Garages that set up the suspension of a small rear-drive saloon need a front coilover strut. It damps the wheel, locates it, turns with the steering and carries the road spring on a seat whose height the fitter sets with hand tools. It is sold without road spring, top mount, bump stop or boot. One strut should fit either side of the car, so that shops stock one part. About 4,000 are needed a year. The product is mid-priced: cost matters, but after safety and life.

It works in water, grit and road salt, with oil from -30 to 100 °C.

| Need | Target or limit |
|---|---|
| Length, fully extended | 570 to 630 mm, set by the car |
| Stroke | at least 115 mm |
| Spring seat adjustment | at least 90 mm |
| Mass without oil | at most 5 kg |
| Damping at 0.3 m/s | 1,200 to 1,600 N out, 700 to 1,000 N in |
| Pothole | 3 m/s rod speed, no damage |
| Spring, 61 to 65 mm bore | 3,500 N standing, 10,500 N in a bump |
| Bump stop on the housing | 5,000 N |
| Cornering, at the top mount | 1,500 N sideways |
| Wheel dropping to full extension | 4,000 N |
| Salt spray | 240 h without red rust |
| Knuckle face | centre 49 mm outboard of the strut axis, facing 12° down; two M12 bolts 92 mm apart along the car, 12 mm dowel hole between |
| Knuckle lug | 17 mm slot; M12 bolt along the car, 104 mm above the face centre, 49.5 mm outboard |
| Top mount | 14 mm bore, 25 mm deep; M12 x 1.5 nut |
| Anti-roll bar link | M10 stud 190.5 mm above the face centre, 57.5 mm fore or aft; 1,500 N |
| Grommet necks, hose and two leads | 17, 11.5 and 7 mm |
| Lead clip | M5 stud |

# The design

**What cornering does to a strut**

The strut is a damper and also a beam. I take heights from a datum 2 mm below the housing: the knuckle face is at 36.5 mm, the lug bolt at 140.5 and the middle of the top mount at 557.5. The 1,500 N at the top then puts 1,500 x 521 / 104 = 7.5 kN on the lug bolt and 6.0 kN on the lower face. Inside, the rod is held only by a bush at the top of the housing and by the piston. Their spacing at full extension, the worst position, settles the side loads.

**Two tubes inside a 61 mm spring**

The smallest spring bore, 61 mm, fixes the body. A collar spigot of 60 mm with a 4 mm wall leaves a 52 mm tube.

A single-tube damper would use that width for a large piston. But it needs a floating piston and a gas room below the working piston, which costs bush spacing or length. At 20 bar its gas would push a 22 mm rod out with 760 N, and the brackets would be welded to the working bore and distort it. I choose two tubes: a 32 mm working bore in a 35 mm inner tube, inside an outer tube of 44 mm bore. The welds stay off the bore, and the seal sees only low gas pressure until the strut is both hot and fully compressed.

The ring between the tubes holds 558 mm² x 364 mm = 203 cm³. The rod displaces 380 mm² x 130 mm = 49 cm³. With half the ring filled with nitrogen at 4.5 bar, full compression brings it to about 10 bar cold. With all the oil at 100 °C, its expansion could bring full compression to an estimated 19 bar. Housing, lip and rod seal are therefore rated for 19 bar, which puts only 1.9 x 22.25 / 1.6 = 26 MPa round the thinnest wall. That case is to be tested.

**Height setting on the body itself**

A threaded sleeve over a plain tube would keep the thread off the pressure wall. With a 3 mm sleeve and a 3 mm tube wall, though, the bore falls to 40 mm and the ring to 107 cm³. Half of that barely exceeds the rod's 49 cm³, so the gas would have almost no room left. I cut M52 x 1.5 directly into the 4 mm wall. About 3.1 mm remains under the thread, where cornering gives at most 466 Nm / 5,050 mm³ = 92 MPa.

The aluminium collar is 29 mm high on 130 mm of thread, so it travels 101 mm fully engaged. A set screw presses a nylon pad on the thread to lock it.

The collar's flange is 20 mm deep because a spring with a poor end may press on one spot. At 12 mm the spanner holes would leave only 1.25 mm under the seat, and less at their chamfered mouths, and the collar would yield from an estimated 4,900 N. With the holes kept low, 9.25 mm stands over them. Taken as a loose beam across a 7 mm hole, 8 mm wide, it sees 10,500 x 7 / 4 = 18.4 Nm, or 161 MPa; 6061-T6 yields at about 240 MPa. Where the flange leaves the spigot, a strip only 15 mm wide would see 10,500 x 5.5 / 1,000 = 58 MPa.

**Rod, bush and piston**

Bush and piston band are 192 mm apart, centre to centre. The rod bends most at the bush: 1,500 N x 175 mm = 262 Nm, or 250 MPa at 22 mm diameter. A 20 mm rod would see 333 MPa and bend 46% more. A 25 mm rod would displace 64 cm³ and raise the gas pressure. I take 22 mm in 42CrMo4, induction hardened, ground and chromed.

The piston carries 262 Nm / 192 mm = 1.4 kN and the bush 2.9 kN, which is 8.7 MPa on a 22 x 15 mm PTFE-lined bush.

The rebound stop is a mild steel ring rolled into a round groove only 0.6 mm deep. A square circlip groove would notch the rod more sharply in a place that carries 230 Nm. A polyurethane bumper on the ring softens the stop.

**Two valves from one set of discs**

Going in, oil equal to the rod's volume leaves through the base valve; 850 N needs 850 / 380 = 2.2 MPa there. Coming out, the piston works on the bore less the rod, 424 mm², so 1,400 N needs 3.3 MPa. The stacks share one disc, 21.5 mm across and 0.2 mm thick: three plain discs in the base valve and five in the piston, each with one notched disc that bleeds at low speed. Light intake discs let oil return.

At pothole speed the discs wrap onto a backing washer domed to 20 mm radius. Their bending stress then stops at 206,000 x 0.2 / (2 x 20 x 0.91) = 1,130 MPa, whatever the flow.

Piston, base valve, guide and backing washers are sintered, since their ports and domes lie along the pressing direction. Seats and grooves that need accuracy are machined afterwards.

**Closing the housing**

A screwed gland would need another thread in a thin wall. I roll the tube's end over the seal instead. The lip clamps seal, guide, inner tube and base valve as one column on the domed bottom cap. At 120 bar in the inner tube and 19 bar outside it, about 6.7 kN lifts the guide. That bends the 1.6 mm lip to roughly 160 MPa, before the clamping load. The cost is that the strut can't be rebuilt.

A drawn steel cap pressed over the lip takes the bump stop. Its crown clears the seal's dirt lip by 1.6 mm, two vents let water out, and at 50 mm across it passes through the collar's thread.

**Brackets for either side of the car**

The lower bracket is a 4 mm channel that leans 12° and saddles the tube. The lug sits between two 3 mm cheeks, closed by ribs above and below. The cheek welds alone, 2 x 30 mm with a 2.1 mm throat, average 60 MPa. The eyes are 17 mm long along the strut, so the lug bolt finds its height once the lower bolts are in.

Two opposed link tabs make the strut fit left or right. Turned half round its axis, it offers a tab on the side the other car side needs. At the tab's root, 1,500 N on a 32 mm lever gives about 80 MPa in the web alone.

The hose plate keys on a boss either way round. It ships lying over the clevis; on the car it is turned half round, which frees the lug bolt for a spanner.

At 4,000 a year the bracket and hose plate are laser cut, and the bracket is bent on a press brake. Cheeks, ribs and tabs, at 8,000 each, are stamped. Steel housing parts are zinc plated and yellow passivated. The lock screw and the rod's upper end are zinc-flake coated. On the rod the coating cures at 200 °C at most, no hotter than the rod is tempered, so the rod stays hard. Its seat for the top mount is turned to 13.95 mm, so that 0.01 mm of coating a side still enters the 14 mm bore.

**Bought parts and assembly**

Rod seal, bush, O-ring, nuts, screws, the hose plate's washer and the M5 weld stud are bought.

1. Weld the housing, leak test it and plate it.
2. Build the base valve and press it into the inner tube.
3. Roll the stop ring onto the rod, add the bumper, and clamp the piston and its discs.
4. Lower in the inner tube, then the rod; fill with oil.
5. Fit guide, O-ring and seal, charge with gas, and roll the lip.
6. Press on the striker cap. Fit collar, lock screw, hose plate and top nut.

**Check against the brief**

The model below still lacks the freer intake, which holds up its release.

- Length: met, 599 mm.
- Stroke: met, 130 mm to metal contact; the car's bump stop acts earlier.
- Seat adjustment: met, 101 mm.
- Mass: met by estimate, 4.5 kg.
- Damping: sized for 1,400 and 850 N; to be tested.
- Pothole: not met at -30 °C, and to be tested at 20 °C. Oil at 120 bar alone puts 144 MPa on the inner tube's sockets. Refilling the lower chamber at 3 m/s takes an estimated 4.6 of the 5.5 bar absolute available, a thin margin at 20 °C and none at -30 °C. The base valve's intake must pass more oil, through larger ports or more disc lift, to be worked out for cold oil; more lift strains the disc's arms.
- Spring load: to be tested. Spread round the seat, 10,500 N is carried; by the sums above the collar also carries it on one spot, under a spring with a poor end.
- Bump stop, 5,000 N: to be tested on the 1.2 mm cap.
- Cornering: met statically by the sums above, which stay below yield, about 750 MPa for the tempered rod and 355 MPa for the S355 tube. The stop groove, at 260 MPa nominal and an estimated 470 MPa at its root, needs a fatigue test. A bump alone puts about 15.5 kN x 49 / 104 = 7.3 kN on the lug bolt, nearly as much as cornering, so the two together are to be tested.
- Full extension, 4,000 N: to be tested. The sums give 100 MPa on the groove's flank and at most 104 MPa in the socketed top stud before the nut's preload, whose torque must still be worked out, but the stop ring in its shallow groove and the rolled lip need a pull test.
- Salt spray: to be tested. Merely blackened, the lock screw and the rod's upper end would rust well before 240 h; the zinc flake on them is a finish sold for 240 h and more. The zinc on the housing is only 8 µm thick and is to be tested.
- Oil temperature: to be tested.
- Water, grit and life: to be tested together in an endurance run; until a boot is fitted, only the seal's dirt lip keeps grit out of the bush.
- Knuckle, top mount, link, grommets and clip: met as drawn. The knuckle bolts are 92 mm apart about a 12 mm dowel hole, the lug slot is 17 mm, the top seat 13.95 x 25 mm, the link holes 190.5 mm up and 57.5 mm fore and aft, the notches 17, 11.5 and 7 mm and the stud M5. The link's 80 MPa compares with 355 MPa at yield. The 14 mm holes leave the M12 bolts 1 mm of play all round, so clamping must hold the alignment.
- Either side: met for bolts and link. The hose boss lies ahead of the axle on one side and behind it on the other, so the hose run must be tried on both.
- Cost: not costed; the parts must be priced at 4,000 a year before release.

design.py (build123d, millimetres) builds the pieces and their assembly, and ends with product, the parts list, where each made piece names the folder of its shop programs. Its other words: bodies: what moves as one, the first standing still; joins: how the copies of a body hold; joints: a tree, each at 0 in the pose drawn; after: joints that move first; holds_by: the pair that keeps a setting, or hand, or load; stops: copies that meet at the end of a range; order: each copy with the way it comes from, and how far; show: about six seconds of the product at work; stands: false if it is held, hung or bolted down; mounted: what a wall, door or bench holds; comes_out: pulls right out; hosted: borne by the machine named in part_of; part_of: the larger machine; carries: the load of its use; yearly: how many are made in a year; spec: the ratings, loads, sizes and flows of such a product.

FILE: design.py
"""Front coilover strut: a twin-tube gas damper with a threaded body.

The strut's own frame: z runs from the bottom cap to the rod's tip, x points outboard to the knuckle, y along the car.
"""
from math import cos, radians, sin, sqrt, tan

from build123d import *


# Housing
TUBE_D, TUBE_BORE, TOP = 52, 44, 405
THREAD_PITCH, THREAD_FROM, THREAD_TO = 1.5, 247, 377  # M52 x 1.5
BAND_D, BAND_FROM = 47.7, 378  # seat of the striker cap
SEAT_D, SEAT_FROM, LIP_D, LIP_R = 44.5, 381, 37.5, 1  # guide seat and rolled lip
LIP_T = (BAND_D - SEAT_D) / 2
MOUTH, MOUTH_L = 0.5, 1.6  # lead-in for the O-ring, rolled over with the lip
WELD_BEVEL = 2  # weld beads are not drawn
BOTTOM, CAP_T, CAP_H, CAP_R, DOME_R = 2, 3, 14.5, 9, 48
PILOT_D, PILOT_L, PILOT_LEAD = 45.8, 2.5, 0.3  # centres the bottom cap and backs its weld
TUBE_FROM = BOTTOM + CAP_H

# Striker cap: it sits on the rolled lip and takes the car's bump stop
STRIKER_D, STRIKER_T, STRIKER_FROM = 50, 1.2, 378.5  # the collar's thread passes over it
CROWN_H, CROWN_SLOPE, CROWN_R, CROWN_HOLE = 3.5, 30, 3, 24  # clears the seal's dirt lip
VENTS, VENT_D, VENT_R, VENT_Z = 2, 3, 20, 1  # let air and water out

# Knuckle bracket: a channel that leans to meet the knuckle's face
KNUCKLE_X, KNUCKLE_Z, KNUCKLE_LEAN = 49, 36.5, 12
KNUCKLE_L, KNUCKLE_W, KNUCKLE_T, KNUCKLE_R = 130, 41, 4, 4
BOLT_HOLE, BOLT_SPAN, DOWEL_HOLE = 14, 92, 12  # two M12 knuckle bolts and the knuckle's dowel
UPPER_EDGE, LOWER_EDGE, HORN_Y = 19, 9, 31  # straight part of each flange's side; half width at the tube
SADDLE_R = TUBE_D / 2 + 0.1

# Clevis for the upper M12 knuckle bolt
PLATE_T = 3
CLEVIS_Z, CLEVIS_L, CLEVIS_GAP = 140.5, 40, 17
CHEEK_SHOULDER, CHEEK_PEAK, CHEEK_R = 48, 69, 15
CHEEK_FOOT = sqrt(TUBE_D**2 - CLEVIS_GAP**2) / 2  # each cheek is welded to the tube along 30 mm
WINDOW_X, WINDOW_L, WINDOW_R = 35, 10, 3  # drains the clevis at its lower rib
EYE_X, EYE_L = 49.5, 17
RIB_TOP, RIB_FOOT_X, RIB_FOOT_Y = 45, 15, 24.5

# Tabs for the anti-roll bar link, M10 stud
TAB_Z, TAB_W, TAB_X, TAB_R = 227, 35, -13, 3
TAB_ROOT, TAB_TIP, LINK_Y, LINK_HOLE = 25.1, 70, 57.5, 10.5
WEB_ROOT, WEB_W = sqrt((TUBE_D / 2) ** 2 - (TAB_X + PLATE_T) ** 2), TAB_W - 2 * (TAB_R + PLATE_T)  # between the bends, the web runs on to the tube
TAB_HIGH, TAB_LOW, TAB_SLOPE = 4, -6, (33, 58)  # the flanges' edge falls between these two places
STUD_D, STUD_L, STUD_FLANGE = 5, 15, 6.5  # M5 weld stud

# Hose plate: x runs down the strut from its screw, y toward the clevis. It keys onto the boss either way round. It is shipped lying over
# the clevis; on the car it is fitted half a turn round, where the hose passes beside the tube and a spanner reaches the knuckle bolt
HOSE_Z, HOSE_ANGLE, HOSE_SIDE, HOSE_T = 154, -70, 3, 3
HOSE_OUTLINE = [(-9.5, -5), (8, -6), (9.5, 5), (41, 17), (44.5, 34), (31, 36), (26, 44), (13, 35), (5, 44), (-0.5, 47), (-2.5, 37.5), (-15, 35.5), (-16.5, 24), (-5.5, 18.5)]
HOSE_NOTCHES = [(12.5, 35.5, 17, 13, 80), (33.5, 26.5, 11.5, 10, 70), (-8, 29, 7, 6, 185), (0, -6, 10, 10, 270)]  # x, y, seat, mouth, direction
HOSE_BLENDS, HOSE_BLEND_R, HOSE_CORNER = (2, 3, 6, 10, 13), 6, 1  # corners of the outline that are well rounded
BOSS_D, BOSS_L, BOSS_THREAD, BOSS_CORE = 12, 17, 6, 5  # holds the plate clear of the knuckle bolt's head
TONGUE_W, TONGUE_H, TONGUE_PLAY = 8, 2.5, 0.2  # two flats in the plate's fork
BOSS_TAP, BOSS_DRILL, HOSE_WASHER_T = 9.5, 12, 1.6  # the thread ends clear of the weld

# Collar, for a road spring of 61 to 65 mm bore
COLLAR_Z, COLLAR_D, COLLAR_H = 254, 82, 29
COLLAR_HEEL_D, COLLAR_CONE, COLLAR_SEAT, SPRING_D = 60, 2.5, 20, 60
PIN_HOLES, PIN_D, PIN_DEPTH, PIN_SINK = 10, 7, 8, 8  # for a pin spanner
PIN_Z = 7.25  # low in the flange, which leaves 9.25 under the spring's seat
LOCK_ANGLE, LOCK_D, LOCK_L = -128, 6, 12
LOCK_TAP, LOCK_CORE, PAD_D, PAD_L = 12.5, 5, 5.1, 5  # the pad is a push fit

# Rod
ROD_D, SHOULDER, MOUNT_D, MOUNT_L, ROD_TIP = 22, 545, 13.95, 25, 601  # the seat leaves room for zinc flake in the mount's 14 mm bore
ROD_GROUND = ROD_D - 0.07  # 0.02 of polished chrome a side brings it to f7, for the bush
TOP_THREAD, TOP_PITCH, TOP_NUT_Z = 12, 1.5, 585  # M12 x 1.5 stud for the top mount
KEY_AF, KEY_DEPTH, KEY_DRILL, KEY_DRILL_DEPTH = 7, 9, 7.1, 12  # socket that holds the rod against the nut
SPIGOT_D, SPIGOT_L, SPIGOT_R, SPIGOT_PITCH, SPIGOT_THREAD = 10, 33, 0.8, 1, 13  # M10 x 1
STROKE = 130

# Valves. Going in, the rod's oil bends the base valve's stack open: about 850 N at 0.3 m/s. Coming out, the oil above the piston
# bends the piston's thicker stack: about 1,400 N. The intake discs let oil back at 1.2 bar at 1.5 m/s, and the bleed notches pass slow moves.
# Nitrogen at 4.5 bar fills half the room between the tubes and pushes the rod out with 170 N. Both valves are alike
BORE, INNER_WALL, SOCKET_D, SOCKET_L, PRESS = 32, 1.5, 32.3, 7.5, 0.05
LEAD, LEAD_L = 0.4, 1  # lead-in of each press fit
HUB_D, PRELOAD = 13, 0.05  # the stack's seat stands proud of the hub
INNER_GALLERY, OUTER_GALLERY, GALLERY_DEPTH, GALLERY_DRAFT = (HUB_D, 20), (21.6, 28), 0.8, 10
INNER_PORTS, OUTER_PORTS, PORT_D = 6, 18, 2.5
DISC_HOLE, DISC_D, DISC_T, SHIM_T = 10.1, 21.5, 0.2, 0.5
BLEED_W, BLEED_DEPTH, REBOUND_DISCS, BUMP_DISCS = 1.5, 2, 5, 3
INTAKE_D, INTAKE_T, ARMS, ARM_W, ARM_SWEEP = 29.5, 0.4, 3, 1.2, 98
WASHER_T, WASHER_DOME = 3, 20  # the discs wrap onto the dome, which keeps them under 1,200 MPa at 4 m/s
RECESS_D, RECESS_DEPTH = 12, 0.6
BASE_BOLT_L, BASE_BOLT_AF, BASE_BOLT_HEAD = 27, 16, 5
FOOT_H, FOOT_BORE, FOOT_FLAT, FOOT_SLOTS, FOOT_SLOT_W, BASE_FLANGE, BASE_T = 8, 29.5, 31.5, 4, 8, 3, 9
PISTON_D, PISTON_H, WEAR_D, WEAR_W = 30.4, 14, 31.95, 12
KEYING_D, KEYING_W, KEYING_AT = 29.6, 1.5, (3, 6.25, 9.5)  # grooves that the band is formed into

# Guide, seal and rebound stop
SEAL_T, GUIDE_D, GUIDE_H, GUIDE_SPIGOT = 3, 44.45, 18, 7
GUIDE_PRESS = 0.02  # light, so that it doesn't close the bush
POCKET_D, POCKET_DEPTH, GUIDE_LAND_D = 33.5, 7.5, 36
DRAIN_D, DRAIN_R, DRAIN_LEAN = 2, 20, 25
BUSH_D, BUSH_L, BUSH_STOP_D = 25.01, 15, 23  # the middle of H7
ORING_BORE, ORING_CORD, ORING_BEVEL = 40, 2.5, 3.5  # squeezed 18% in the corner between guide, seal and tube, above the drain
BUMPER_D, BUMPER_BORE, BUMPER_L = 29, 21.5, 10
STOP_D, STOP_T, STOP_BORE, NECK_D, NECK_L = 30, 3, 22.1, 26, 5
GROOVE_D, GROOVE_R = 20.8, 2.5  # shallow and round, within the rod's hardened length

# Places along the strut
INNER_D = BORE + 2 * INNER_WALL
INNER_PORT_R, OUTER_PORT_R = sum(INNER_GALLERY) / 4, sum(OUTER_GALLERY) / 4
FOOT_Z, FOOT_EDGE_Z = [BOTTOM + DOME_R - sqrt((DOME_R - CAP_T) ** 2 - (d / 2) ** 2) for d in (FOOT_FLAT, INNER_D)]  # the feet's bevel lies in the dome
BASE_Z = FOOT_Z + FOOT_H
BASE_BOLT_Z = BASE_Z + PRELOAD - (1 + BUMP_DISCS) * DISC_T - WASHER_T
INTAKE_STACK = INTAKE_T + SHIM_T + WASHER_T
ROD_END = BASE_BOLT_Z + BASE_BOLT_L + STROKE
PISTON_Z = ROD_END + SPIGOT_L - INTAKE_STACK - PISTON_H
PISTON_NUT_Z = PISTON_Z + PRELOAD - (1 + REBOUND_DISCS) * DISC_T - WASHER_T
SEAL_Z = TOP - LIP_T - SEAL_T
GUIDE_Z = SEAL_Z - GUIDE_H
INNER_Z = BASE_Z + BASE_FLANGE
BUMPER_Z = GUIDE_Z - GUIDE_SPIGOT - BUMPER_L
STOP_Z = BUMPER_Z - STOP_T
GROOVE_Z = STOP_Z - NECK_L / 2
DRAIN_Z = (DRAIN_R - GUIDE_LAND_D / 2) * tan(radians(DRAIN_LEAN))
ORING_Z = SEAL_Z - ORING_BEVEL * (1 - sqrt(0.5))

ROLL, PITCH, LIFT = 22, 3.5, 25.3
UP = (Align.CENTER, Align.CENTER, Align.MIN)
DOWN = (Align.CENTER, Align.CENTER, Align.MAX)


def ring(outer, bore, height):
    with BuildPart() as part:
        with BuildSketch():
            Circle(outer / 2)
            Circle(bore / 2, mode=Mode.SUBTRACT)
        extrude(amount=height)
    return part.part


def turned(*profile):
    """A body of revolution from (diameter, z) corners."""
    with BuildPart() as part:
        with BuildSketch(Plane.XZ):
            Polygon(*[(d / 2, z) for d, z in profile], align=None)
        revolve(axis=Axis.Z)
    return part.part


def channel(width, height, t, r):
    """Section of a bent channel, its back on y = 0."""
    with BuildSketch() as section:
        with Locations((0, height)):
            RectangleRounded(width, 2 * height, r + t)
            RectangleRounded(width - 2 * t, 2 * (height - t), r, mode=Mode.SUBTRACT)
        split(bisect_by=Plane.XZ.offset(-height))
    return section.sketch


def make_outer_tube(straight_lip=0):
    """straight_lip: how far the lip stands above the seal before it is rolled."""
    under_lip, foot = TOP - LIP_T, TUBE_FROM - PILOT_L
    with BuildPart() as part:
        with BuildSketch(Plane.XZ) as wall:
            lip = [(BAND_D, TOP), (LIP_D, TOP), (LIP_D, under_lip + MOUTH), (LIP_D + 2 * MOUTH_L, under_lip), (SEAT_D, under_lip)]
            if straight_lip:
                end = under_lip + straight_lip
                lip = [(BAND_D, end), (SEAT_D + 2 * MOUTH, end), (SEAT_D, end - MOUTH_L)]
            pilot = [(TUBE_BORE, foot), (PILOT_D - 2 * PILOT_LEAD, foot), (PILOT_D, foot + PILOT_LEAD), (PILOT_D, TUBE_FROM)]
            corners = [*pilot, (TUBE_D - 2 * WELD_BEVEL, TUBE_FROM), (TUBE_D, TUBE_FROM + WELD_BEVEL), (TUBE_D, THREAD_TO),
                       (STRIKER_D, BAND_FROM), (BAND_D, BAND_FROM), *lip, (SEAT_D, SEAT_FROM), (TUBE_BORE, SEAT_FROM - 1)]
            Polygon(*[(d / 2, z) for d, z in corners], align=None)
            if not straight_lip:
                fillet(wall.vertices().sort_by_distance((BAND_D / 2, TOP))[0], LIP_R + LIP_T)
                fillet(wall.vertices().sort_by_distance((SEAT_D / 2, under_lip))[0], LIP_R)
        revolve(axis=Axis.Z)
    return part.part


def dome(inset, height=CAP_H):
    """The cap's outside, or with inset=CAP_T its inside."""
    with BuildPart() as part:
        with BuildSketch(Plane.XZ) as section:
            Rectangle(TUBE_D / 2 - inset, height, align=Align.MIN)
            with Locations((0, DOME_R)):
                Circle(DOME_R - inset, mode=Mode.INTERSECT)
            fillet(section.vertices().group_by(Axis.X)[-1].sort_by(Axis.Y)[0], CAP_R - inset)
        revolve(axis=Axis.Z)
    return part.part


def make_bottom_cap():
    with BuildPart() as part:
        add(dome(0))
        add(dome(CAP_T), mode=Mode.SUBTRACT)
    return part.part


def striker_form(grown, skirt=TOP - STRIKER_FROM):
    """The striker cap's inside, or with grown=STRIKER_T its outside; z = 0 is the top of the rolled lip."""
    r, crown, seat_r = STRIKER_D / 2 - STRIKER_T + grown, CROWN_H + grown, LIP_R + LIP_T
    shoulder = (seat_r + grown) * tan(radians(45 - CROWN_SLOPE / 2)) - seat_r
    crown_edge = r - (crown - shoulder) / tan(radians(CROWN_SLOPE))
    with BuildPart() as part:
        with BuildSketch(Plane.XZ) as section:
            Polygon((0, -skirt), (r, -skirt), (r, shoulder), (crown_edge, crown), (0, crown), align=None)
            fillet(section.vertices().sort_by_distance((r, shoulder))[0], seat_r + grown)
            fillet(section.vertices().sort_by_distance((crown_edge, crown))[0], CROWN_R + grown)
        revolve(axis=Axis.Z)
    return part.part


def vent_places():
    return [place * Pos(0, 0, VENT_Z) * Rot(0, CROWN_SLOPE, 0) for place in PolarLocations(VENT_R, VENTS).local_locations]


def make_striker_cap():
    with BuildPart() as part:
        add(striker_form(STRIKER_T))
        add(striker_form(0), mode=Mode.SUBTRACT)
        Hole(CROWN_HOLE / 2)
        with Locations(vent_places()):
            Hole(VENT_D / 2)
    return part.part


def knuckle_flange(side):
    """Outline of the upper (+1) or lower (-1) flange: x along the web, y up from the web's face."""
    lean = radians(KNUCKLE_LEAN)
    near_face = side * KNUCKLE_W / 2 - (KNUCKLE_T if side > 0 else 0)
    reach = (KNUCKLE_X + near_face * sin(lean)) / cos(lean) - 0.5
    edge = UPPER_EDGE if side > 0 else LOWER_EDGE
    with BuildSketch() as flange:
        Polygon((0, 0), (KNUCKLE_L / 2, 0), (KNUCKLE_L / 2, edge), (HORN_Y, reach), (0, reach), align=None)
        mirror(about=Plane.YZ)
        with Locations((0, reach)):
            Circle(SADDLE_R, mode=Mode.SUBTRACT)
    return flange.sketch


def make_knuckle_bracket():
    """The web's face lies on z = 0 and its holes along x; the flanges rise toward the tube, the upper one at +y."""
    flanges = {side: knuckle_flange(side) for side in (1, -1)}
    with BuildPart() as part:
        with BuildSketch(Plane.YZ):
            add(channel(KNUCKLE_W, KNUCKLE_L / 2, KNUCKLE_T, KNUCKLE_R))
        extrude(amount=KNUCKLE_L / 2, both=True)
        halves = [extrude(Plane.XZ * flanges[side], KNUCKLE_W, dir=(0, side, 0), mode=Mode.PRIVATE) for side in flanges]
        add(halves[0] + halves[1], mode=Mode.INTERSECT)
        with GridLocations(BOLT_SPAN, 0, 2, 1):
            Hole(BOLT_HOLE / 2)
        Hole(DOWEL_HOLE / 2)
    return part.part


def make_clevis_cheek():
    with BuildPart() as part:
        with BuildSketch() as outline:
            half = CLEVIS_L / 2
            Polygon((CHEEK_FOOT, -half), (CHEEK_SHOULDER, -half), (CHEEK_PEAK, 0), (CHEEK_SHOULDER, half), (CHEEK_FOOT, half), align=None)
            fillet(outline.vertices().sort_by(Axis.X)[-1], CHEEK_R)
            with Locations((0, half)):
                RectangleRounded(2 * WINDOW_X, 2 * WINDOW_L, WINDOW_R, mode=Mode.SUBTRACT)
            with Locations((EYE_X, 0)):
                SlotOverall(EYE_L, BOLT_HOLE, rotation=90, mode=Mode.SUBTRACT)
        extrude(amount=PLATE_T)
    return part.part


def make_clevis_rib():
    with BuildPart() as part:
        with BuildSketch():
            Polygon((RIB_FOOT_X, 0), (RIB_TOP, 0), (RIB_TOP, CLEVIS_GAP / 2 + PLATE_T), (RIB_FOOT_X, RIB_FOOT_Y), align=None)
            mirror(about=Plane.XZ)
            Circle(TUBE_D / 2, mode=Mode.SUBTRACT)
        extrude(amount=PLATE_T)
    return part.part


def tab_side():
    """A tab seen along the strut: x away from the tube, y up from the tab's back."""
    high, low = TAB_HIGH - TAB_X, TAB_LOW - TAB_X
    with BuildSketch() as side:
        Polygon((TAB_ROOT, 0), (TAB_TIP, 0), (TAB_TIP, low), (TAB_SLOPE[1], low), (TAB_SLOPE[0], high), (TAB_ROOT, high), align=None)
        with Locations((0, -TAB_X)):
            Circle(TUBE_D / 2, mode=Mode.SUBTRACT)
    return side.sketch


def make_link_tab():
    with BuildPart() as part:
        with BuildSketch(Plane.YZ):
            add(channel(TAB_W, TAB_HIGH - TAB_X, PLATE_T, TAB_R))
        extrude(amount=TAB_TIP)
        with BuildSketch(Plane.XZ):
            add(tab_side())
        extrude(amount=TAB_W, both=True, mode=Mode.INTERSECT)
        with Locations((TAB_ROOT, 0)):
            Box(2 * (TAB_ROOT - WEB_ROOT), WEB_W, PLATE_T, align=UP)
        with Locations((LINK_Y, 0)):
            Hole(LINK_HOLE / 2)
    return part.part


def make_hose_plate():
    """Notches for the grommets of brake hose, speed sensor and wear sensor, and a fork for the boss's tongue."""
    with BuildPart() as part:
        with BuildSketch() as outline:
            Polygon(*HOSE_OUTLINE, align=None)
            fillet([outline.vertices().sort_by_distance(HOSE_OUTLINE[k])[0] for k in HOSE_BLENDS], HOSE_BLEND_R)
            for x, y, seat, mouth, way in HOSE_NOTCHES:
                with Locations(Location((x, y), way)):
                    Circle(seat / 2, mode=Mode.SUBTRACT)
                    Rectangle(15, mouth, align=(Align.MIN, Align.CENTER), mode=Mode.SUBTRACT)
            RectangleRounded(TONGUE_W + TONGUE_PLAY, BOSS_D + TONGUE_PLAY, 1, mode=Mode.SUBTRACT)
            offset(amount=-HOSE_CORNER)
            offset(amount=HOSE_CORNER)
        extrude(amount=HOSE_T)
    return part.part


def make_hose_boss():
    with BuildPart() as part:
        Cylinder(BOSS_D / 2, BOSS_L + TONGUE_H, align=UP)
        with Locations((0, 0, BOSS_L + TONGUE_H)):
            CounterBoreHole(BOSS_CORE / 2, BOSS_THREAD / 2, BOSS_TAP, BOSS_DRILL)
        with Locations((0, 0, BOSS_L)), GridLocations(TONGUE_W + BOSS_D, 0, 2, 1):
            Box(BOSS_D, BOSS_D, TONGUE_H, align=UP, mode=Mode.SUBTRACT)
    return part.part


def make_collar():
    """The lock screw's hole lies along +x."""
    with BuildPart() as part:
        add(turned((TUBE_D, 0), (COLLAR_HEEL_D, 0), (COLLAR_D, COLLAR_CONE), (COLLAR_D, COLLAR_SEAT - 0.5), (COLLAR_D - 1, COLLAR_SEAT),
                   (SPRING_D, COLLAR_SEAT), (SPRING_D, COLLAR_H - 1), (SPRING_D - 2, COLLAR_H), (TUBE_D, COLLAR_H)))
        rim = Plane.YZ.offset(COLLAR_D / 2).location
        with Locations([Pos(0, 0, PIN_Z) * Rot(0, 0, k * 360 / PIN_HOLES) * rim for k in range(1, PIN_HOLES)]):
            CounterSinkHole(PIN_D / 2, PIN_SINK / 2, PIN_DEPTH, 90)
        with Locations(Pos(0, 0, PIN_Z) * rim):
            CounterBoreHole(LOCK_CORE / 2, LOCK_D / 2, LOCK_TAP, COLLAR_D / 2)
    return part.part


def make_lock_pad():
    with BuildPart() as part:
        Cylinder(PAD_D / 2, PAD_L, align=UP)
    return part.part


def make_rod():
    foot, seat_top = ROD_END + SPIGOT_L, SHOULDER + MOUNT_L
    with BuildPart() as part:
        add(turned((0, ROD_END), (SPIGOT_D - 1.6, ROD_END), (SPIGOT_D, ROD_END + 0.8), (SPIGOT_D, foot), (ROD_D - 2, foot), (ROD_GROUND, foot + 1),
                   (ROD_GROUND, SHOULDER - 2), (ROD_D - 1.5, SHOULDER), (MOUNT_D, SHOULDER), (MOUNT_D, seat_top - 1), (TOP_THREAD, seat_top),
                   (TOP_THREAD, ROD_TIP - 1), (TOP_THREAD - 2, ROD_TIP), (0, ROD_TIP)))
        fillet(part.edges().filter_by(GeomType.CIRCLE).sort_by_distance((0, 0, foot))[0], SPIGOT_R)
        with Locations((0, 0, GROOVE_Z)):
            Torus(GROOVE_D / 2 + GROOVE_R, GROOVE_R, mode=Mode.SUBTRACT)
        with Locations((0, 0, ROD_TIP)):
            Hole(KEY_DRILL / 2, KEY_DRILL_DEPTH)
        with BuildSketch(Plane.XY.offset(ROD_TIP)):
            RegularPolygon(KEY_AF / 2, 6, major_radius=False)
        extrude(amount=-KEY_DEPTH, mode=Mode.SUBTRACT)
    return part.part

def make_inner_tube():
    length = GUIDE_Z - INNER_Z
    end = [(INNER_D, 0), (SOCKET_D + 2 * LEAD, 0), (SOCKET_D, LEAD_L), (SOCKET_D, SOCKET_L), (BORE, SOCKET_L + 1)]
    return turned(*end, *[(d, length - z) for d, z in end[::-1]])


def gallery(inner, outer, z, way):
    """A ring groove that joins the ports' mouths and leaves raised seats beside it."""
    taper, clear, deep = 2 * GALLERY_DEPTH * tan(radians(GALLERY_DRAFT)), z - way * GALLERY_DEPTH, z + way * GALLERY_DEPTH
    return turned((inner - taper, clear), (outer + taper, clear), (outer - taper, deep), (inner + taper, deep))

def valve_body(d, height, stock_above=0):
    """The inner ports open on the disc stack below, the outer ones under the intake disc above."""
    with BuildPart() as part:
        with BuildSketch():
            Circle(d / 2)
            Circle(DISC_HOLE / 2, mode=Mode.SUBTRACT)
            with PolarLocations(INNER_PORT_R, INNER_PORTS):
                Circle(PORT_D / 2, mode=Mode.SUBTRACT)
            with PolarLocations(OUTER_PORT_R, OUTER_PORTS):
                Circle(PORT_D / 2, mode=Mode.SUBTRACT)
        extrude(amount=height + stock_above)
        add([gallery(*INNER_GALLERY, 0, 1), gallery(*INNER_GALLERY, height, -1), gallery(*OUTER_GALLERY, height, -1)], mode=Mode.SUBTRACT)
        Cylinder(INNER_PORT_R, PRELOAD, align=UP, mode=Mode.SUBTRACT)
    return part.part


def make_piston():
    with BuildPart() as part:
        add(valve_body(PISTON_D, PISTON_H))
        with Locations([(0, 0, z) for z in KEYING_AT]):
            add(ring(BORE, KEYING_D, KEYING_W), mode=Mode.SUBTRACT)
    return part.part


def make_piston_band():
    with BuildPart() as part:
        with Locations((0, 0, (PISTON_H - WEAR_W) / 2)):
            add(ring(WEAR_D, PISTON_D, WEAR_W))
        with Locations([(0, 0, z) for z in KEYING_AT]):
            add(ring(PISTON_D, KEYING_D, KEYING_W))
    return part.part


def make_base_valve(grinding_stock=0):
    spigot = SOCKET_D + PRESS
    with BuildPart() as part:
        add(valve_body(spigot + 2 * grinding_stock, BASE_T, grinding_stock))
        add(turned((spigot, BASE_T - LEAD_L), (INNER_D, BASE_T - LEAD_L), (INNER_D, BASE_T + LEAD_L), (spigot - 4 * LEAD, BASE_T + LEAD_L)), mode=Mode.SUBTRACT)
        add(turned((FOOT_BORE, BASE_FLANGE), (INNER_D, BASE_FLANGE), (INNER_D, FOOT_EDGE_Z - BASE_Z), (FOOT_FLAT, -FOOT_H), (FOOT_BORE, -FOOT_H)))
        with PolarLocations(BORE / 2, FOOT_SLOTS):
            Box(FOOT_SLOT_W, FOOT_SLOT_W, FOOT_H, align=DOWN, mode=Mode.SUBTRACT)
    return part.part


def make_base_bolt():
    """Its plain shank centres the thin discs."""
    with BuildPart() as part:
        with BuildSketch():
            RegularPolygon(BASE_BOLT_AF / 2, 6, major_radius=False)
        extrude(amount=BASE_BOLT_HEAD)
        Cylinder(SPIGOT_D / 2, BASE_BOLT_L, align=DOWN)
        chamfer(part.edges().sort_by(Axis.Z)[0], 0.8)
    return part.part


def make_valve_disc():
    return ring(DISC_D, DISC_HOLE, DISC_T)


def make_bleed_disc():
    with BuildPart() as part:
        add(make_valve_disc())
        with PolarLocations(DISC_D / 2, 2):
            Box(2 * BLEED_DEPTH, BLEED_W, DISC_T, align=UP, mode=Mode.SUBTRACT)
    return part.part


def make_intake_disc():
    """A stiff ring that shuts the outer gallery. It hangs on long, light arms, between which oil reaches the inner ports."""
    slot = ((INNER_GALLERY[1] - HUB_D) / 2 - ARM_W) / 2
    inner, outer = INNER_PORT_R - (ARM_W + slot) / 2, INNER_PORT_R + (ARM_W + slot) / 2
    with BuildSketch() as window:
        SlotArc(CenterArc((0, 0), inner, 0, -ARM_SWEEP, mode=Mode.PRIVATE), slot)
        SlotArc(CenterArc((0, 0), outer, 0, ARM_SWEEP, mode=Mode.PRIVATE), slot)
        SlotCenterPoint((INNER_PORT_R, 0), (outer, 0), slot)
    with BuildPart() as part:
        with BuildSketch():
            Circle(INTAKE_D / 2)
            Circle(DISC_HOLE / 2, mode=Mode.SUBTRACT)
            with PolarLocations(0, ARMS):
                add(window.sketch, mode=Mode.SUBTRACT)
        extrude(amount=INTAKE_T)
    return part.part


def make_pivot_shim():
    """Gives the intake disc its lift."""
    return ring(HUB_D, DISC_HOLE, SHIM_T)


def make_backing_washer():
    """Its hub clamps the discs and its dome stops their lift; the recess in its back clears the rod's fillet."""
    with BuildPart() as part:
        with BuildSketch(Plane.XZ):
            with Locations((HUB_D / 2, WASHER_DOME)):
                Circle(WASHER_DOME)
            Rectangle(HUB_D / 2, WASHER_T, align=Align.MIN)
            Rectangle(DISC_D / 2, WASHER_T, align=Align.MIN, mode=Mode.INTERSECT)
            with Locations((0, WASHER_T)):
                Trapezoid(RECESS_D, RECESS_DEPTH, 45, rotation=180, align=(Align.CENTER, Align.MIN), mode=Mode.SUBTRACT)
        revolve(axis=Axis.Z)
        Hole(DISC_HOLE / 2)
    return part.part


def make_rod_guide():
    """z = 0 is the shoulder that bears on the inner tube."""
    spigot, floor, bush_end = SOCKET_D + GUIDE_PRESS, GUIDE_H - POCKET_DEPTH, BUSH_L - GUIDE_SPIGOT
    cone = (GUIDE_D - GUIDE_LAND_D) / 2 * tan(radians(DRAIN_LEAN))  # square to the drain's drill
    nose = [(BUSH_D, LEAD_L - GUIDE_SPIGOT), (BUSH_D + 2 * LEAD, -GUIDE_SPIGOT), (spigot - 2 * LEAD, -GUIDE_SPIGOT), (spigot, LEAD_L - GUIDE_SPIGOT)]
    with BuildPart() as part:
        add(turned(*nose, (spigot, 0), (GUIDE_LAND_D, 0), (GUIDE_D, cone), (GUIDE_D, GUIDE_H - ORING_BEVEL), (GUIDE_D - 2 * ORING_BEVEL, GUIDE_H),
                   (POCKET_D, GUIDE_H), (POCKET_D, floor), (BUSH_STOP_D, floor), (BUSH_STOP_D, bush_end), (BUSH_D, bush_end)))
        with Locations(Location((DRAIN_R, 0, DRAIN_Z), (0, -DRAIN_LEAN, 0))):
            Hole(DRAIN_D / 2)
    return part.part


def make_stop_ring(crimped=True):
    """A roller drives the middle of its neck into the rod's groove."""
    wall = (NECK_D - STOP_BORE) / 2
    with BuildPart() as part:
        with BuildSketch(Plane.XZ):
            if crimped:
                with Locations((GROOVE_D / 2 + GROOVE_R, -NECK_L / 2)):
                    Circle(GROOVE_R)
                Rectangle(STOP_BORE, 2 * NECK_L, mode=Mode.INTERSECT)
            with Locations((STOP_BORE / 2, 0)):
                Rectangle((STOP_D - STOP_BORE) / 2, STOP_T, align=Align.MIN)
                Rectangle(wall, NECK_L, align=(Align.MIN, Align.MAX))
            if crimped:
                with Locations((GROOVE_D / 2 + GROOVE_R + wall, -NECK_L / 2)):
                    Circle(GROOVE_R, mode=Mode.SUBTRACT)
        revolve(axis=Axis.Z)
    return part.part


def make_rebound_bumper():
    return ring(BUMPER_D, BUMPER_BORE, BUMPER_L)


# Bought parts
def make_rod_seal():
    """A steel washer that carries a sprung oil lip below and a dirt lip above. A third lip flares onto the floor of the guide's pocket,
    inside the drain: oil from the bush lifts it, and gas from the reservoir presses it shut."""
    lip, floor = ROD_D - 0.5, -POCKET_DEPTH - 0.2
    check_lip = [(26.5, floor), (28, floor), (26, -5)]
    return turned((SEAT_D, 0), (SEAT_D, SEAL_T - LIP_R), (SEAT_D - 2 * LIP_R, SEAL_T), (30, SEAL_T), (24, 6.5), (lip, 6.5), (24, SEAL_T),
                  (24, -1), (lip, -3.5), (24, -5), *check_lip, (30, -5), (30, 0))


def make_guide_bush():
    return ring(BUSH_D + PRESS, ROD_D, BUSH_L)


def make_o_ring():
    with BuildPart() as part:
        Torus((ORING_BORE + ORING_CORD) / 2, ORING_CORD / 2)
    return part.part


def hexagon(af, height):
    corner = af / cos(radians(30))
    bevel = (corner - af) / 2 * tan(radians(30))
    with BuildPart() as part:
        with BuildSketch():
            RegularPolygon(af / 2, 6, major_radius=False)
        extrude(amount=height)
        add(turned((0, 0), (af, 0), (corner, bevel), (corner, height - bevel), (af, height), (0, height)), mode=Mode.INTERSECT)
    return part.part


def make_nut(d, af, height, with_insert=0):
    with BuildPart() as part:
        add(hexagon(af, height))
        if with_insert:
            add(turned((0, height), (0.94 * af, height), (0.94 * af, with_insert - 1), (0.8 * af, with_insert), (0, with_insert)))
        Hole(d / 2)
    return part.part


def make_socket_screw(d, length, key, head_d=0, head_h=0):
    with BuildPart() as part:
        Cylinder(d / 2, length, align=DOWN)
        if head_d:
            Cylinder(head_d / 2, head_h, align=UP)
        chamfer(part.edges().filter_by(GeomType.CIRCLE).sort_by(Axis.Z)[-1], 0.4)
        with BuildSketch(Plane.XY.offset(head_h)):
            RegularPolygon(key / 2, 6, major_radius=False)
        extrude(amount=-0.55 * d, mode=Mode.SUBTRACT)
    return part.part


def make_weld_stud():
    return turned((0, 0), (STUD_FLANGE, 0), (STUD_FLANGE, 1), (STUD_D, 1), (STUD_D, STUD_L - 0.5), (STUD_D - 1, STUD_L), (0, STUD_L))


POSE = Pos(ROD_TIP / 2, 0, LIFT) * Rot(0, PITCH, 0) * Rot(ROLL, 0, 0) * Rot(0, -90, 0)


def at(z):
    return POSE * Pos(0, 0, z)


def hanging(z):
    return at(z) * Rot(180, 0, 0)


def radial(z, angle, r):
    """A place whose z points away from the strut's axis, and whose x points down the strut."""
    return at(z) * Rot(0, 0, angle) * Pos(r, 0, 0) * Rot(0, 90, 0)


def on_boss(height):
    return radial(HOSE_Z, HOSE_ANGLE, TUBE_D / 2 + height) * Pos(0, HOSE_SIDE, 0)


if __name__ == "__main__":
    cheek, rib, tab = make_clevis_cheek(), make_clevis_rib(), make_link_tab()
    disc, bleed, intake, shim, washer = make_valve_disc(), make_bleed_disc(), make_intake_disc(), make_pivot_shim(), make_backing_washer()
    base_top, piston_top = BASE_Z + BASE_T, PISTON_Z + PISTON_H
    washer_places = [hanging(BASE_BOLT_Z + WASHER_T), at(base_top + INTAKE_T + SHIM_T), hanging(PISTON_NUT_Z + WASHER_T), at(piston_top + INTAKE_T + SHIM_T)]
    assembly = Compound(children=[
        at(0) * make_outer_tube(),  # Outer tube-1
        at(BOTTOM) * make_bottom_cap(),  # Bottom cap-1
        at(TOP) * make_striker_cap(),  # Striker cap-1
        radial(KNUCKLE_Z, 0, KNUCKLE_X) * Rot(0, KNUCKLE_LEAN, 0) * Rot(0, 0, -90) * Rot(180, 0, 0) * make_knuckle_bracket(),  # Knuckle bracket-1
        *[at(CLEVIS_Z) * Pos(0, y, 0) * Rot(-90, 0, 0) * cheek for y in (CLEVIS_GAP / 2, -CLEVIS_GAP / 2 - PLATE_T)],  # Clevis cheek
        *[at(CLEVIS_Z + z) * rib for z in (CLEVIS_L / 2, -CLEVIS_L / 2 - PLATE_T)],  # Clevis rib
        *[radial(TAB_Z, 0, TAB_X) * Rot(0, 0, turn) * tab for turn in (90, -90)],  # Link tab
        radial(TAB_Z, 0, TUBE_D / 2) * make_weld_stud(),  # Weld stud-1
        on_boss(0) * make_hose_boss(),  # Hose boss-1
        on_boss(BOSS_L) * make_hose_plate(),  # Hose plate-1
        on_boss(BOSS_L + HOSE_T) * ring(12, 6.4, HOSE_WASHER_T),  # Hose washer-1
        on_boss(BOSS_L + HOSE_T + HOSE_WASHER_T) * make_socket_screw(BOSS_THREAD, 10, 5, 10, 6),  # Hose screw-1
        at(COLLAR_Z) * Rot(0, 0, LOCK_ANGLE) * make_collar(),  # Collar-1
        radial(COLLAR_Z + PIN_Z, LOCK_ANGLE, TUBE_D / 2) * make_lock_pad(),  # Lock pad-1
        radial(COLLAR_Z + PIN_Z, LOCK_ANGLE, TUBE_D / 2 + PAD_L + LOCK_L) * make_socket_screw(LOCK_D, LOCK_L, 3),  # Lock screw-1
        at(INNER_Z) * make_inner_tube(),  # Inner tube-1
        at(BASE_Z) * make_base_valve(),  # Base valve-1
        at(PISTON_Z) * make_piston(),  # Piston-1
        at(PISTON_Z) * make_piston_band(),  # Piston band-1
        *[at(z) * intake for z in (base_top, piston_top)],  # Intake disc
        *[hanging(z + PRELOAD) * bleed for z in (BASE_Z, PISTON_Z)],  # Bleed disc
        *[hanging(z + PRELOAD - k * DISC_T) * disc for z, n in ((BASE_Z, BUMP_DISCS), (PISTON_Z, REBOUND_DISCS)) for k in range(1, n + 1)],  # Valve disc
        *[at(z + INTAKE_T) * shim for z in (base_top, piston_top)],  # Pivot shim
        *[place * washer for place in washer_places],  # Backing washer
        hanging(BASE_BOLT_Z) * make_base_bolt(),  # Base bolt-1
        *[place * make_nut(SPIGOT_D, 16, 8.4) for place in (at(base_top + INTAKE_STACK), hanging(PISTON_NUT_Z))],  # Valve nut
        at(0) * make_rod(),  # Rod-1
        at(STOP_Z) * make_stop_ring(),  # Stop ring-1
        at(BUMPER_Z) * make_rebound_bumper(),  # Rebound bumper-1
        at(GUIDE_Z) * make_rod_guide(),  # Rod guide-1
        at(GUIDE_Z - GUIDE_SPIGOT) * make_guide_bush(),  # Guide bush-1
        at(ORING_Z) * make_o_ring(),  # O-ring-1
        at(SEAL_Z) * make_rod_seal(),  # Rod seal-1
        at(TOP_NUT_Z) * make_nut(TOP_THREAD, 18, 10.8, 14.4),  # Top nut-1
    ])


def point(z, x=0, y=0):
    return list((POSE * Pos(x, y, z)).position)


def way(place):
    return list(Plane(place).z_dir)


def made(name, material, finish, **more):
    return {name: {"folder": name.lower().replace(" ", "_"), "material": material, "finish": finish, **more}}


def thread(male, d, pitch, start, end):
    return {"male": male, "d": d, "pitch": pitch, "from": [0, 0, start], "to": [0, 0, end]}


def put(direction, travel, *copies):
    return [{"put": [copy], "from": direction, "travel": travel} for copy in copies]


def group(name, *steps):
    return {"group": name, "steps": [step for some in steps for step in some]}


ABOVE, BELOW, OUTBOARD = way(at(0)), way(hanging(0)), way(radial(0, 0, 0))
HOSE_WAY, LOCK_WAY = way(radial(0, HOSE_ANGLE, 0)), way(radial(0, LOCK_ANGLE, 0))
YELLOW_ZINC = "#c9a441 yellow zinc steel"
BUMP_STACK = ["Bleed disc-1", *[f"Valve disc-{k + 1}" for k in range(BUMP_DISCS)], "Backing washer-1"]
REBOUND_STACK = ["Bleed disc-2", *[f"Valve disc-{BUMP_DISCS + k + 1}" for k in range(REBOUND_DISCS)], "Backing washer-3"]
ON_SPIGOT = ["Backing washer-4", "Pivot shim-2", "Intake disc-2"]
TURN = 360 / THREAD_PITCH  # degrees of the collar for 1 mm of height

product = {
    "name": "Front coilover strut",
    "yearly": 4000,
    "part_of": "car front suspension",
    "stands": False,
    "mounted": ["Knuckle bracket-1", "Clevis cheek-1", "Clevis cheek-2"],  # the car's top mount holds the rod's stud too
    "pieces": {
        **made("Outer tube", "structural steel S355", YELLOW_ZINC, set=True, threads=[thread(True, TUBE_D, THREAD_PITCH, THREAD_FROM, THREAD_TO)]),
        **made("Bottom cap", "structural steel S355", YELLOW_ZINC),
        **made("Striker cap", "structural steel S355", YELLOW_ZINC),
        **made("Knuckle bracket", "structural steel S355", YELLOW_ZINC),
        **made("Clevis cheek", "structural steel S355", YELLOW_ZINC),
        **made("Clevis rib", "structural steel S355", YELLOW_ZINC),
        **made("Link tab", "structural steel S355", YELLOW_ZINC),
        **made("Hose boss", "mild steel S235", YELLOW_ZINC),
        **made("Hose plate", "structural steel S355", YELLOW_ZINC),
        **made("Collar", "aluminium 6061-T6", "#1c1b20 black anodised aluminium", threads=[thread(False, TUBE_D, THREAD_PITCH, 0, COLLAR_H)]),
        **made("Lock pad", "PA6", "white plastic"),
        **made("Rod", "alloy steel 42CrMo4", "chrome"),  # its upper end is zinc-flake coated, its lower end blackened
        **made("Base bolt", "alloy steel 42CrMo4", "steel"),
        **made("Inner tube", "structural steel S355", "steel"),
        **made("Rod guide", "sintered steel", "steel"),
        **made("Piston", "sintered steel", "steel"),
        **made("Base valve", "sintered steel", "steel"),
        **made("Piston band", "PTFE", "dark grey plastic", set=True),  # a bronze-filled grade
        # The discs are drawn shut and flat, and have no joints; oil opens the stacks by 0.2 and the intake discs by 0.8 at most
        **made("Intake disc", "spring steel", "steel", flexible=True),
        **made("Bleed disc", "spring steel", "steel", flexible=True),
        **made("Valve disc", "spring steel", "steel", flexible=True),
        **made("Pivot shim", "spring steel", "steel"),
        **made("Backing washer", "sintered steel", "steel"),
        **made("Stop ring", "mild steel S235", "steel", set=True),
        **made("Rebound bumper", "TPU", "yellow plastic"),
        "Rod seal": {"bought": "damper rod seal 22 x 44.5, NBR on a steel core, with garter spring and gas check lip, rated for 19 bar", "material": "rubber NBR", "finish": "black rubber", "grams": 22},  # only its lips are rubber
        "Guide bush": {"bought": "PTFE-lined wrapped bronze bush 22 x 25 x 15", "material": "phosphor bronze", "finish": "bronze", "grams": 12},
        "O-ring": {"bought": "ORING 40x2.5", "material": "rubber NBR"},
        "Weld stud": {"bought": "weld stud PT M5 x 15, ISO 13918", "material": "mild steel S235", "finish": YELLOW_ZINC, "grams": 2,
                      "threads": [thread(True, STUD_D, 0.8, 2, STUD_L)], "hosted": True},  # what screws onto it belongs to the car
        "Valve nut": {"bought": "ISO4032 M10x1"},  # fine pitch, ISO 8673, set at 20 Nm with threadlocker
        "Top nut": {"bought": "ISO10511 M12x1.5"},  # fine pitch and full height, ISO 10512
        "Hose screw": {"bought": "ISO4762 M6x10", "finish": "zinc steel"},  # with a locking patch on its thread
        "Hose washer": {"bought": "ISO7089 M6"},
        "Lock screw": {"bought": "ISO4026 M6x12", "finish": "#a9adb0 zinc flake steel"},  # with a locking patch on its thread
    },
    "bodies": {
        "housing": ["Outer tube-1"],
        "rod": ["Rod-1", "Top nut-1", "Stop ring-1", "Rebound bumper-1", "Piston-1", "Piston band-1", "Valve nut-2", *ON_SPIGOT, *REBOUND_STACK],
        "collar": ["Collar-1", "Lock pad-1"],
        "lock screw": ["Lock screw-1"],
    },
    "joins": [
        # MAG welds; the tabs' upper flanges are welded on their inside, away from the thread; the stud is shot on with a stud gun
        *[[copy, "Outer tube-1", "weld"] for copy in ("Bottom cap-1", "Knuckle bracket-1", "Clevis rib-1", "Clevis rib-2", "Link tab-1", "Link tab-2", "Hose boss-1", "Weld stud-1")],
        *[[f"Clevis cheek-{i}", copy, "weld"] for i in (1, 2) for copy in ("Outer tube-1", "Clevis rib-1", "Clevis rib-2")],
        ["Striker cap-1", "Outer tube-1", "press"],
        ["Lock pad-1", "Collar-1", "press"],
        ["Base valve-1", "Inner tube-1", "press"],
        ["Rod guide-1", "Inner tube-1", "press"],
        ["Guide bush-1", "Rod guide-1", "press"],
        ["Outer tube-1", "Rod seal-1", "crimp"],  # the lip is rolled over it, and clamps guide, inner tube and base valve on the cap
        ["Stop ring-1", "Rod-1", "crimp"],
        ["Rebound bumper-1", "Rod-1", "press"],
        ["Piston band-1", "Piston-1", "crimp"],  # hot formed in a sizing die
    ],
    "joints": [
        # The housing steers about the rod; the gas holds the rod out
        {"name": "stroke", "type": "turn-slide", "on": "housing", "moves": "rod", "at": point(GUIDE_Z), "axis": BELOW, "range": [0, STROKE], "holds_by": "load"},
        {"name": "height", "type": "screw", "on": "housing", "moves": "collar", "at": point(COLLAR_Z), "axis": ABOVE, "pitch": THREAD_PITCH,
         "range": [(THREAD_FROM - COLLAR_Z) * TURN, (TOP + CROWN_H + STRIKER_T - COLLAR_Z) * TURN], "after": {"lock": 180}, "comes_out": True, "holds_by": ["Lock pad-1", "Outer tube-1"]},
        {"name": "lock", "type": "screw", "on": "collar", "moves": "lock screw", "at": point(COLLAR_Z + PIN_Z), "axis": LOCK_WAY, "pitch": 1, "range": [0, 360 * LOCK_L], "comes_out": True},
    ],
    "stops": [
        {"joint": "stroke.slide", "at": 0, "between": ["Rebound bumper-1", "Rod guide-1"]},
        {"joint": "stroke.slide", "at": STROKE, "between": ["Rod-1", "Base bolt-1"]},  # in the car, the bump stop meets the striker cap first
        {"joint": "lock", "at": 0, "between": ["Lock screw-1", "Lock pad-1"]},
    ],
    "carries": [{"on": ["Collar-1"], "newtons": 3500, "way": BELOW}],  # the road spring, with the car standing

    "spec": {
        "grams": 4540,
        "mates": [["Rod-1", "M12x1.5"], ["Knuckle bracket-1", f"holes {BOLT_SPAN}"]],
        "loads": [
            {"on": "Collar-1", "newtons": 10500, "way": BELOW, "at": point(COLLAR_Z + COLLAR_SEAT, (SPRING_D + COLLAR_D) / 4)},  # a bump of 3 g; the spring bears all round the seat
            {"on": "Striker cap-1", "newtons": 5000, "way": BELOW},  # the bump stop's share of that bump
            {"on": "Rod-1", "newtons": 1500, "way": OUTBOARD, "at": point(SHOULDER + MOUNT_L / 2)},  # cornering
            {"on": "Rod-1", "newtons": 4000, "way": ABOVE, "at": point(TOP_NUT_Z)},  # the wheel drops on the rebound stop
            {"on": "Link tab-1", "newtons": 1500, "way": BELOW, "at": point(TAB_Z, TAB_X, LINK_Y)},
            {"in": "Outer tube-1", "bar": 19},  # fully compressed, with all the oil at 100 °C
            {"in": "Inner tube-1", "bar": 120},  # a pothole, at over 3 m/s
        ],
        # A closed circuit without mouths: from the lower chamber through the base valve to the reservoir
        "flows": [{"of": "oil", "bar": 4.5, "in": point(INNER_Z + 60), "out": point(INNER_Z + 60, (INNER_D + TUBE_BORE) / 4)}],
    },
    "order": [
        {"put": ["Outer tube-1"]},
        *put(BELOW, 30, "Bottom cap-1"),
        *put(OUTBOARD, 70, "Knuckle bracket-1", "Weld stud-1", "Clevis cheek-1", "Clevis cheek-2", "Clevis rib-1", "Clevis rib-2"),
        *put(HOSE_WAY, 40, "Hose boss-1"),
        *put(way(radial(0, 90, 0)), 50, "Link tab-1"),
        *put(way(radial(0, -90, 0)), 50, "Link tab-2"),
        # The welded housing is leak tested and plated here
        group("cylinder", [{"put": ["Base bolt-1"]}],
              put(ABOVE, 40, *BUMP_STACK[::-1], "Base valve-1", "Intake disc-1", "Pivot shim-1", "Backing washer-2", "Valve nut-1", "Inner tube-1")),
        *put(ABOVE, TOP + 10, "@cylinder"),
        group("piston", [{"put": ["Piston-1"]}], put(ABOVE, 20, "Piston band-1")),
        group("piston rod", [{"put": ["Rod-1"]}], put(ABOVE, 260, "Stop ring-1", "Rebound bumper-1"), put(BELOW, 40, *ON_SPIGOT, "@piston", *REBOUND_STACK, "Valve nut-2")),
        *put(ABOVE, 260, "@piston rod"),
        group("guide", [{"put": ["Rod guide-1"]}], put(BELOW, 30, "Guide bush-1")),
        *put(ABOVE, 240, "@guide", "O-ring-1", "Rod seal-1"),  # the oil goes in before these, the gas past the seal; then the lip is rolled
        *put(ABOVE, 360, "Striker cap-1", "Collar-1"),
        *put(LOCK_WAY, 30, "Lock pad-1", "Lock screw-1"),
        *put(HOSE_WAY, 30, "Hose plate-1", "Hose washer-1", "Hose screw-1"),
        *put(ABOVE, 30, "Top nut-1"),
    ],
    "show": [
        {"move": {"lock": 180}, "seconds": 0.4},
        {"move": {"height": 15 * TURN}, "seconds": 2},
        {"move": {"lock": 0}, "seconds": 0.4},
        {"move": {"stroke.slide": 110}, "seconds": 0.8},
        {"move": {"stroke.slide": 20}, "seconds": 1.1},
        {"move": {"stroke.slide": 70}, "seconds": 0.5},
        {"move": {"stroke.slide": 0}, "seconds": 1},
    ],
}
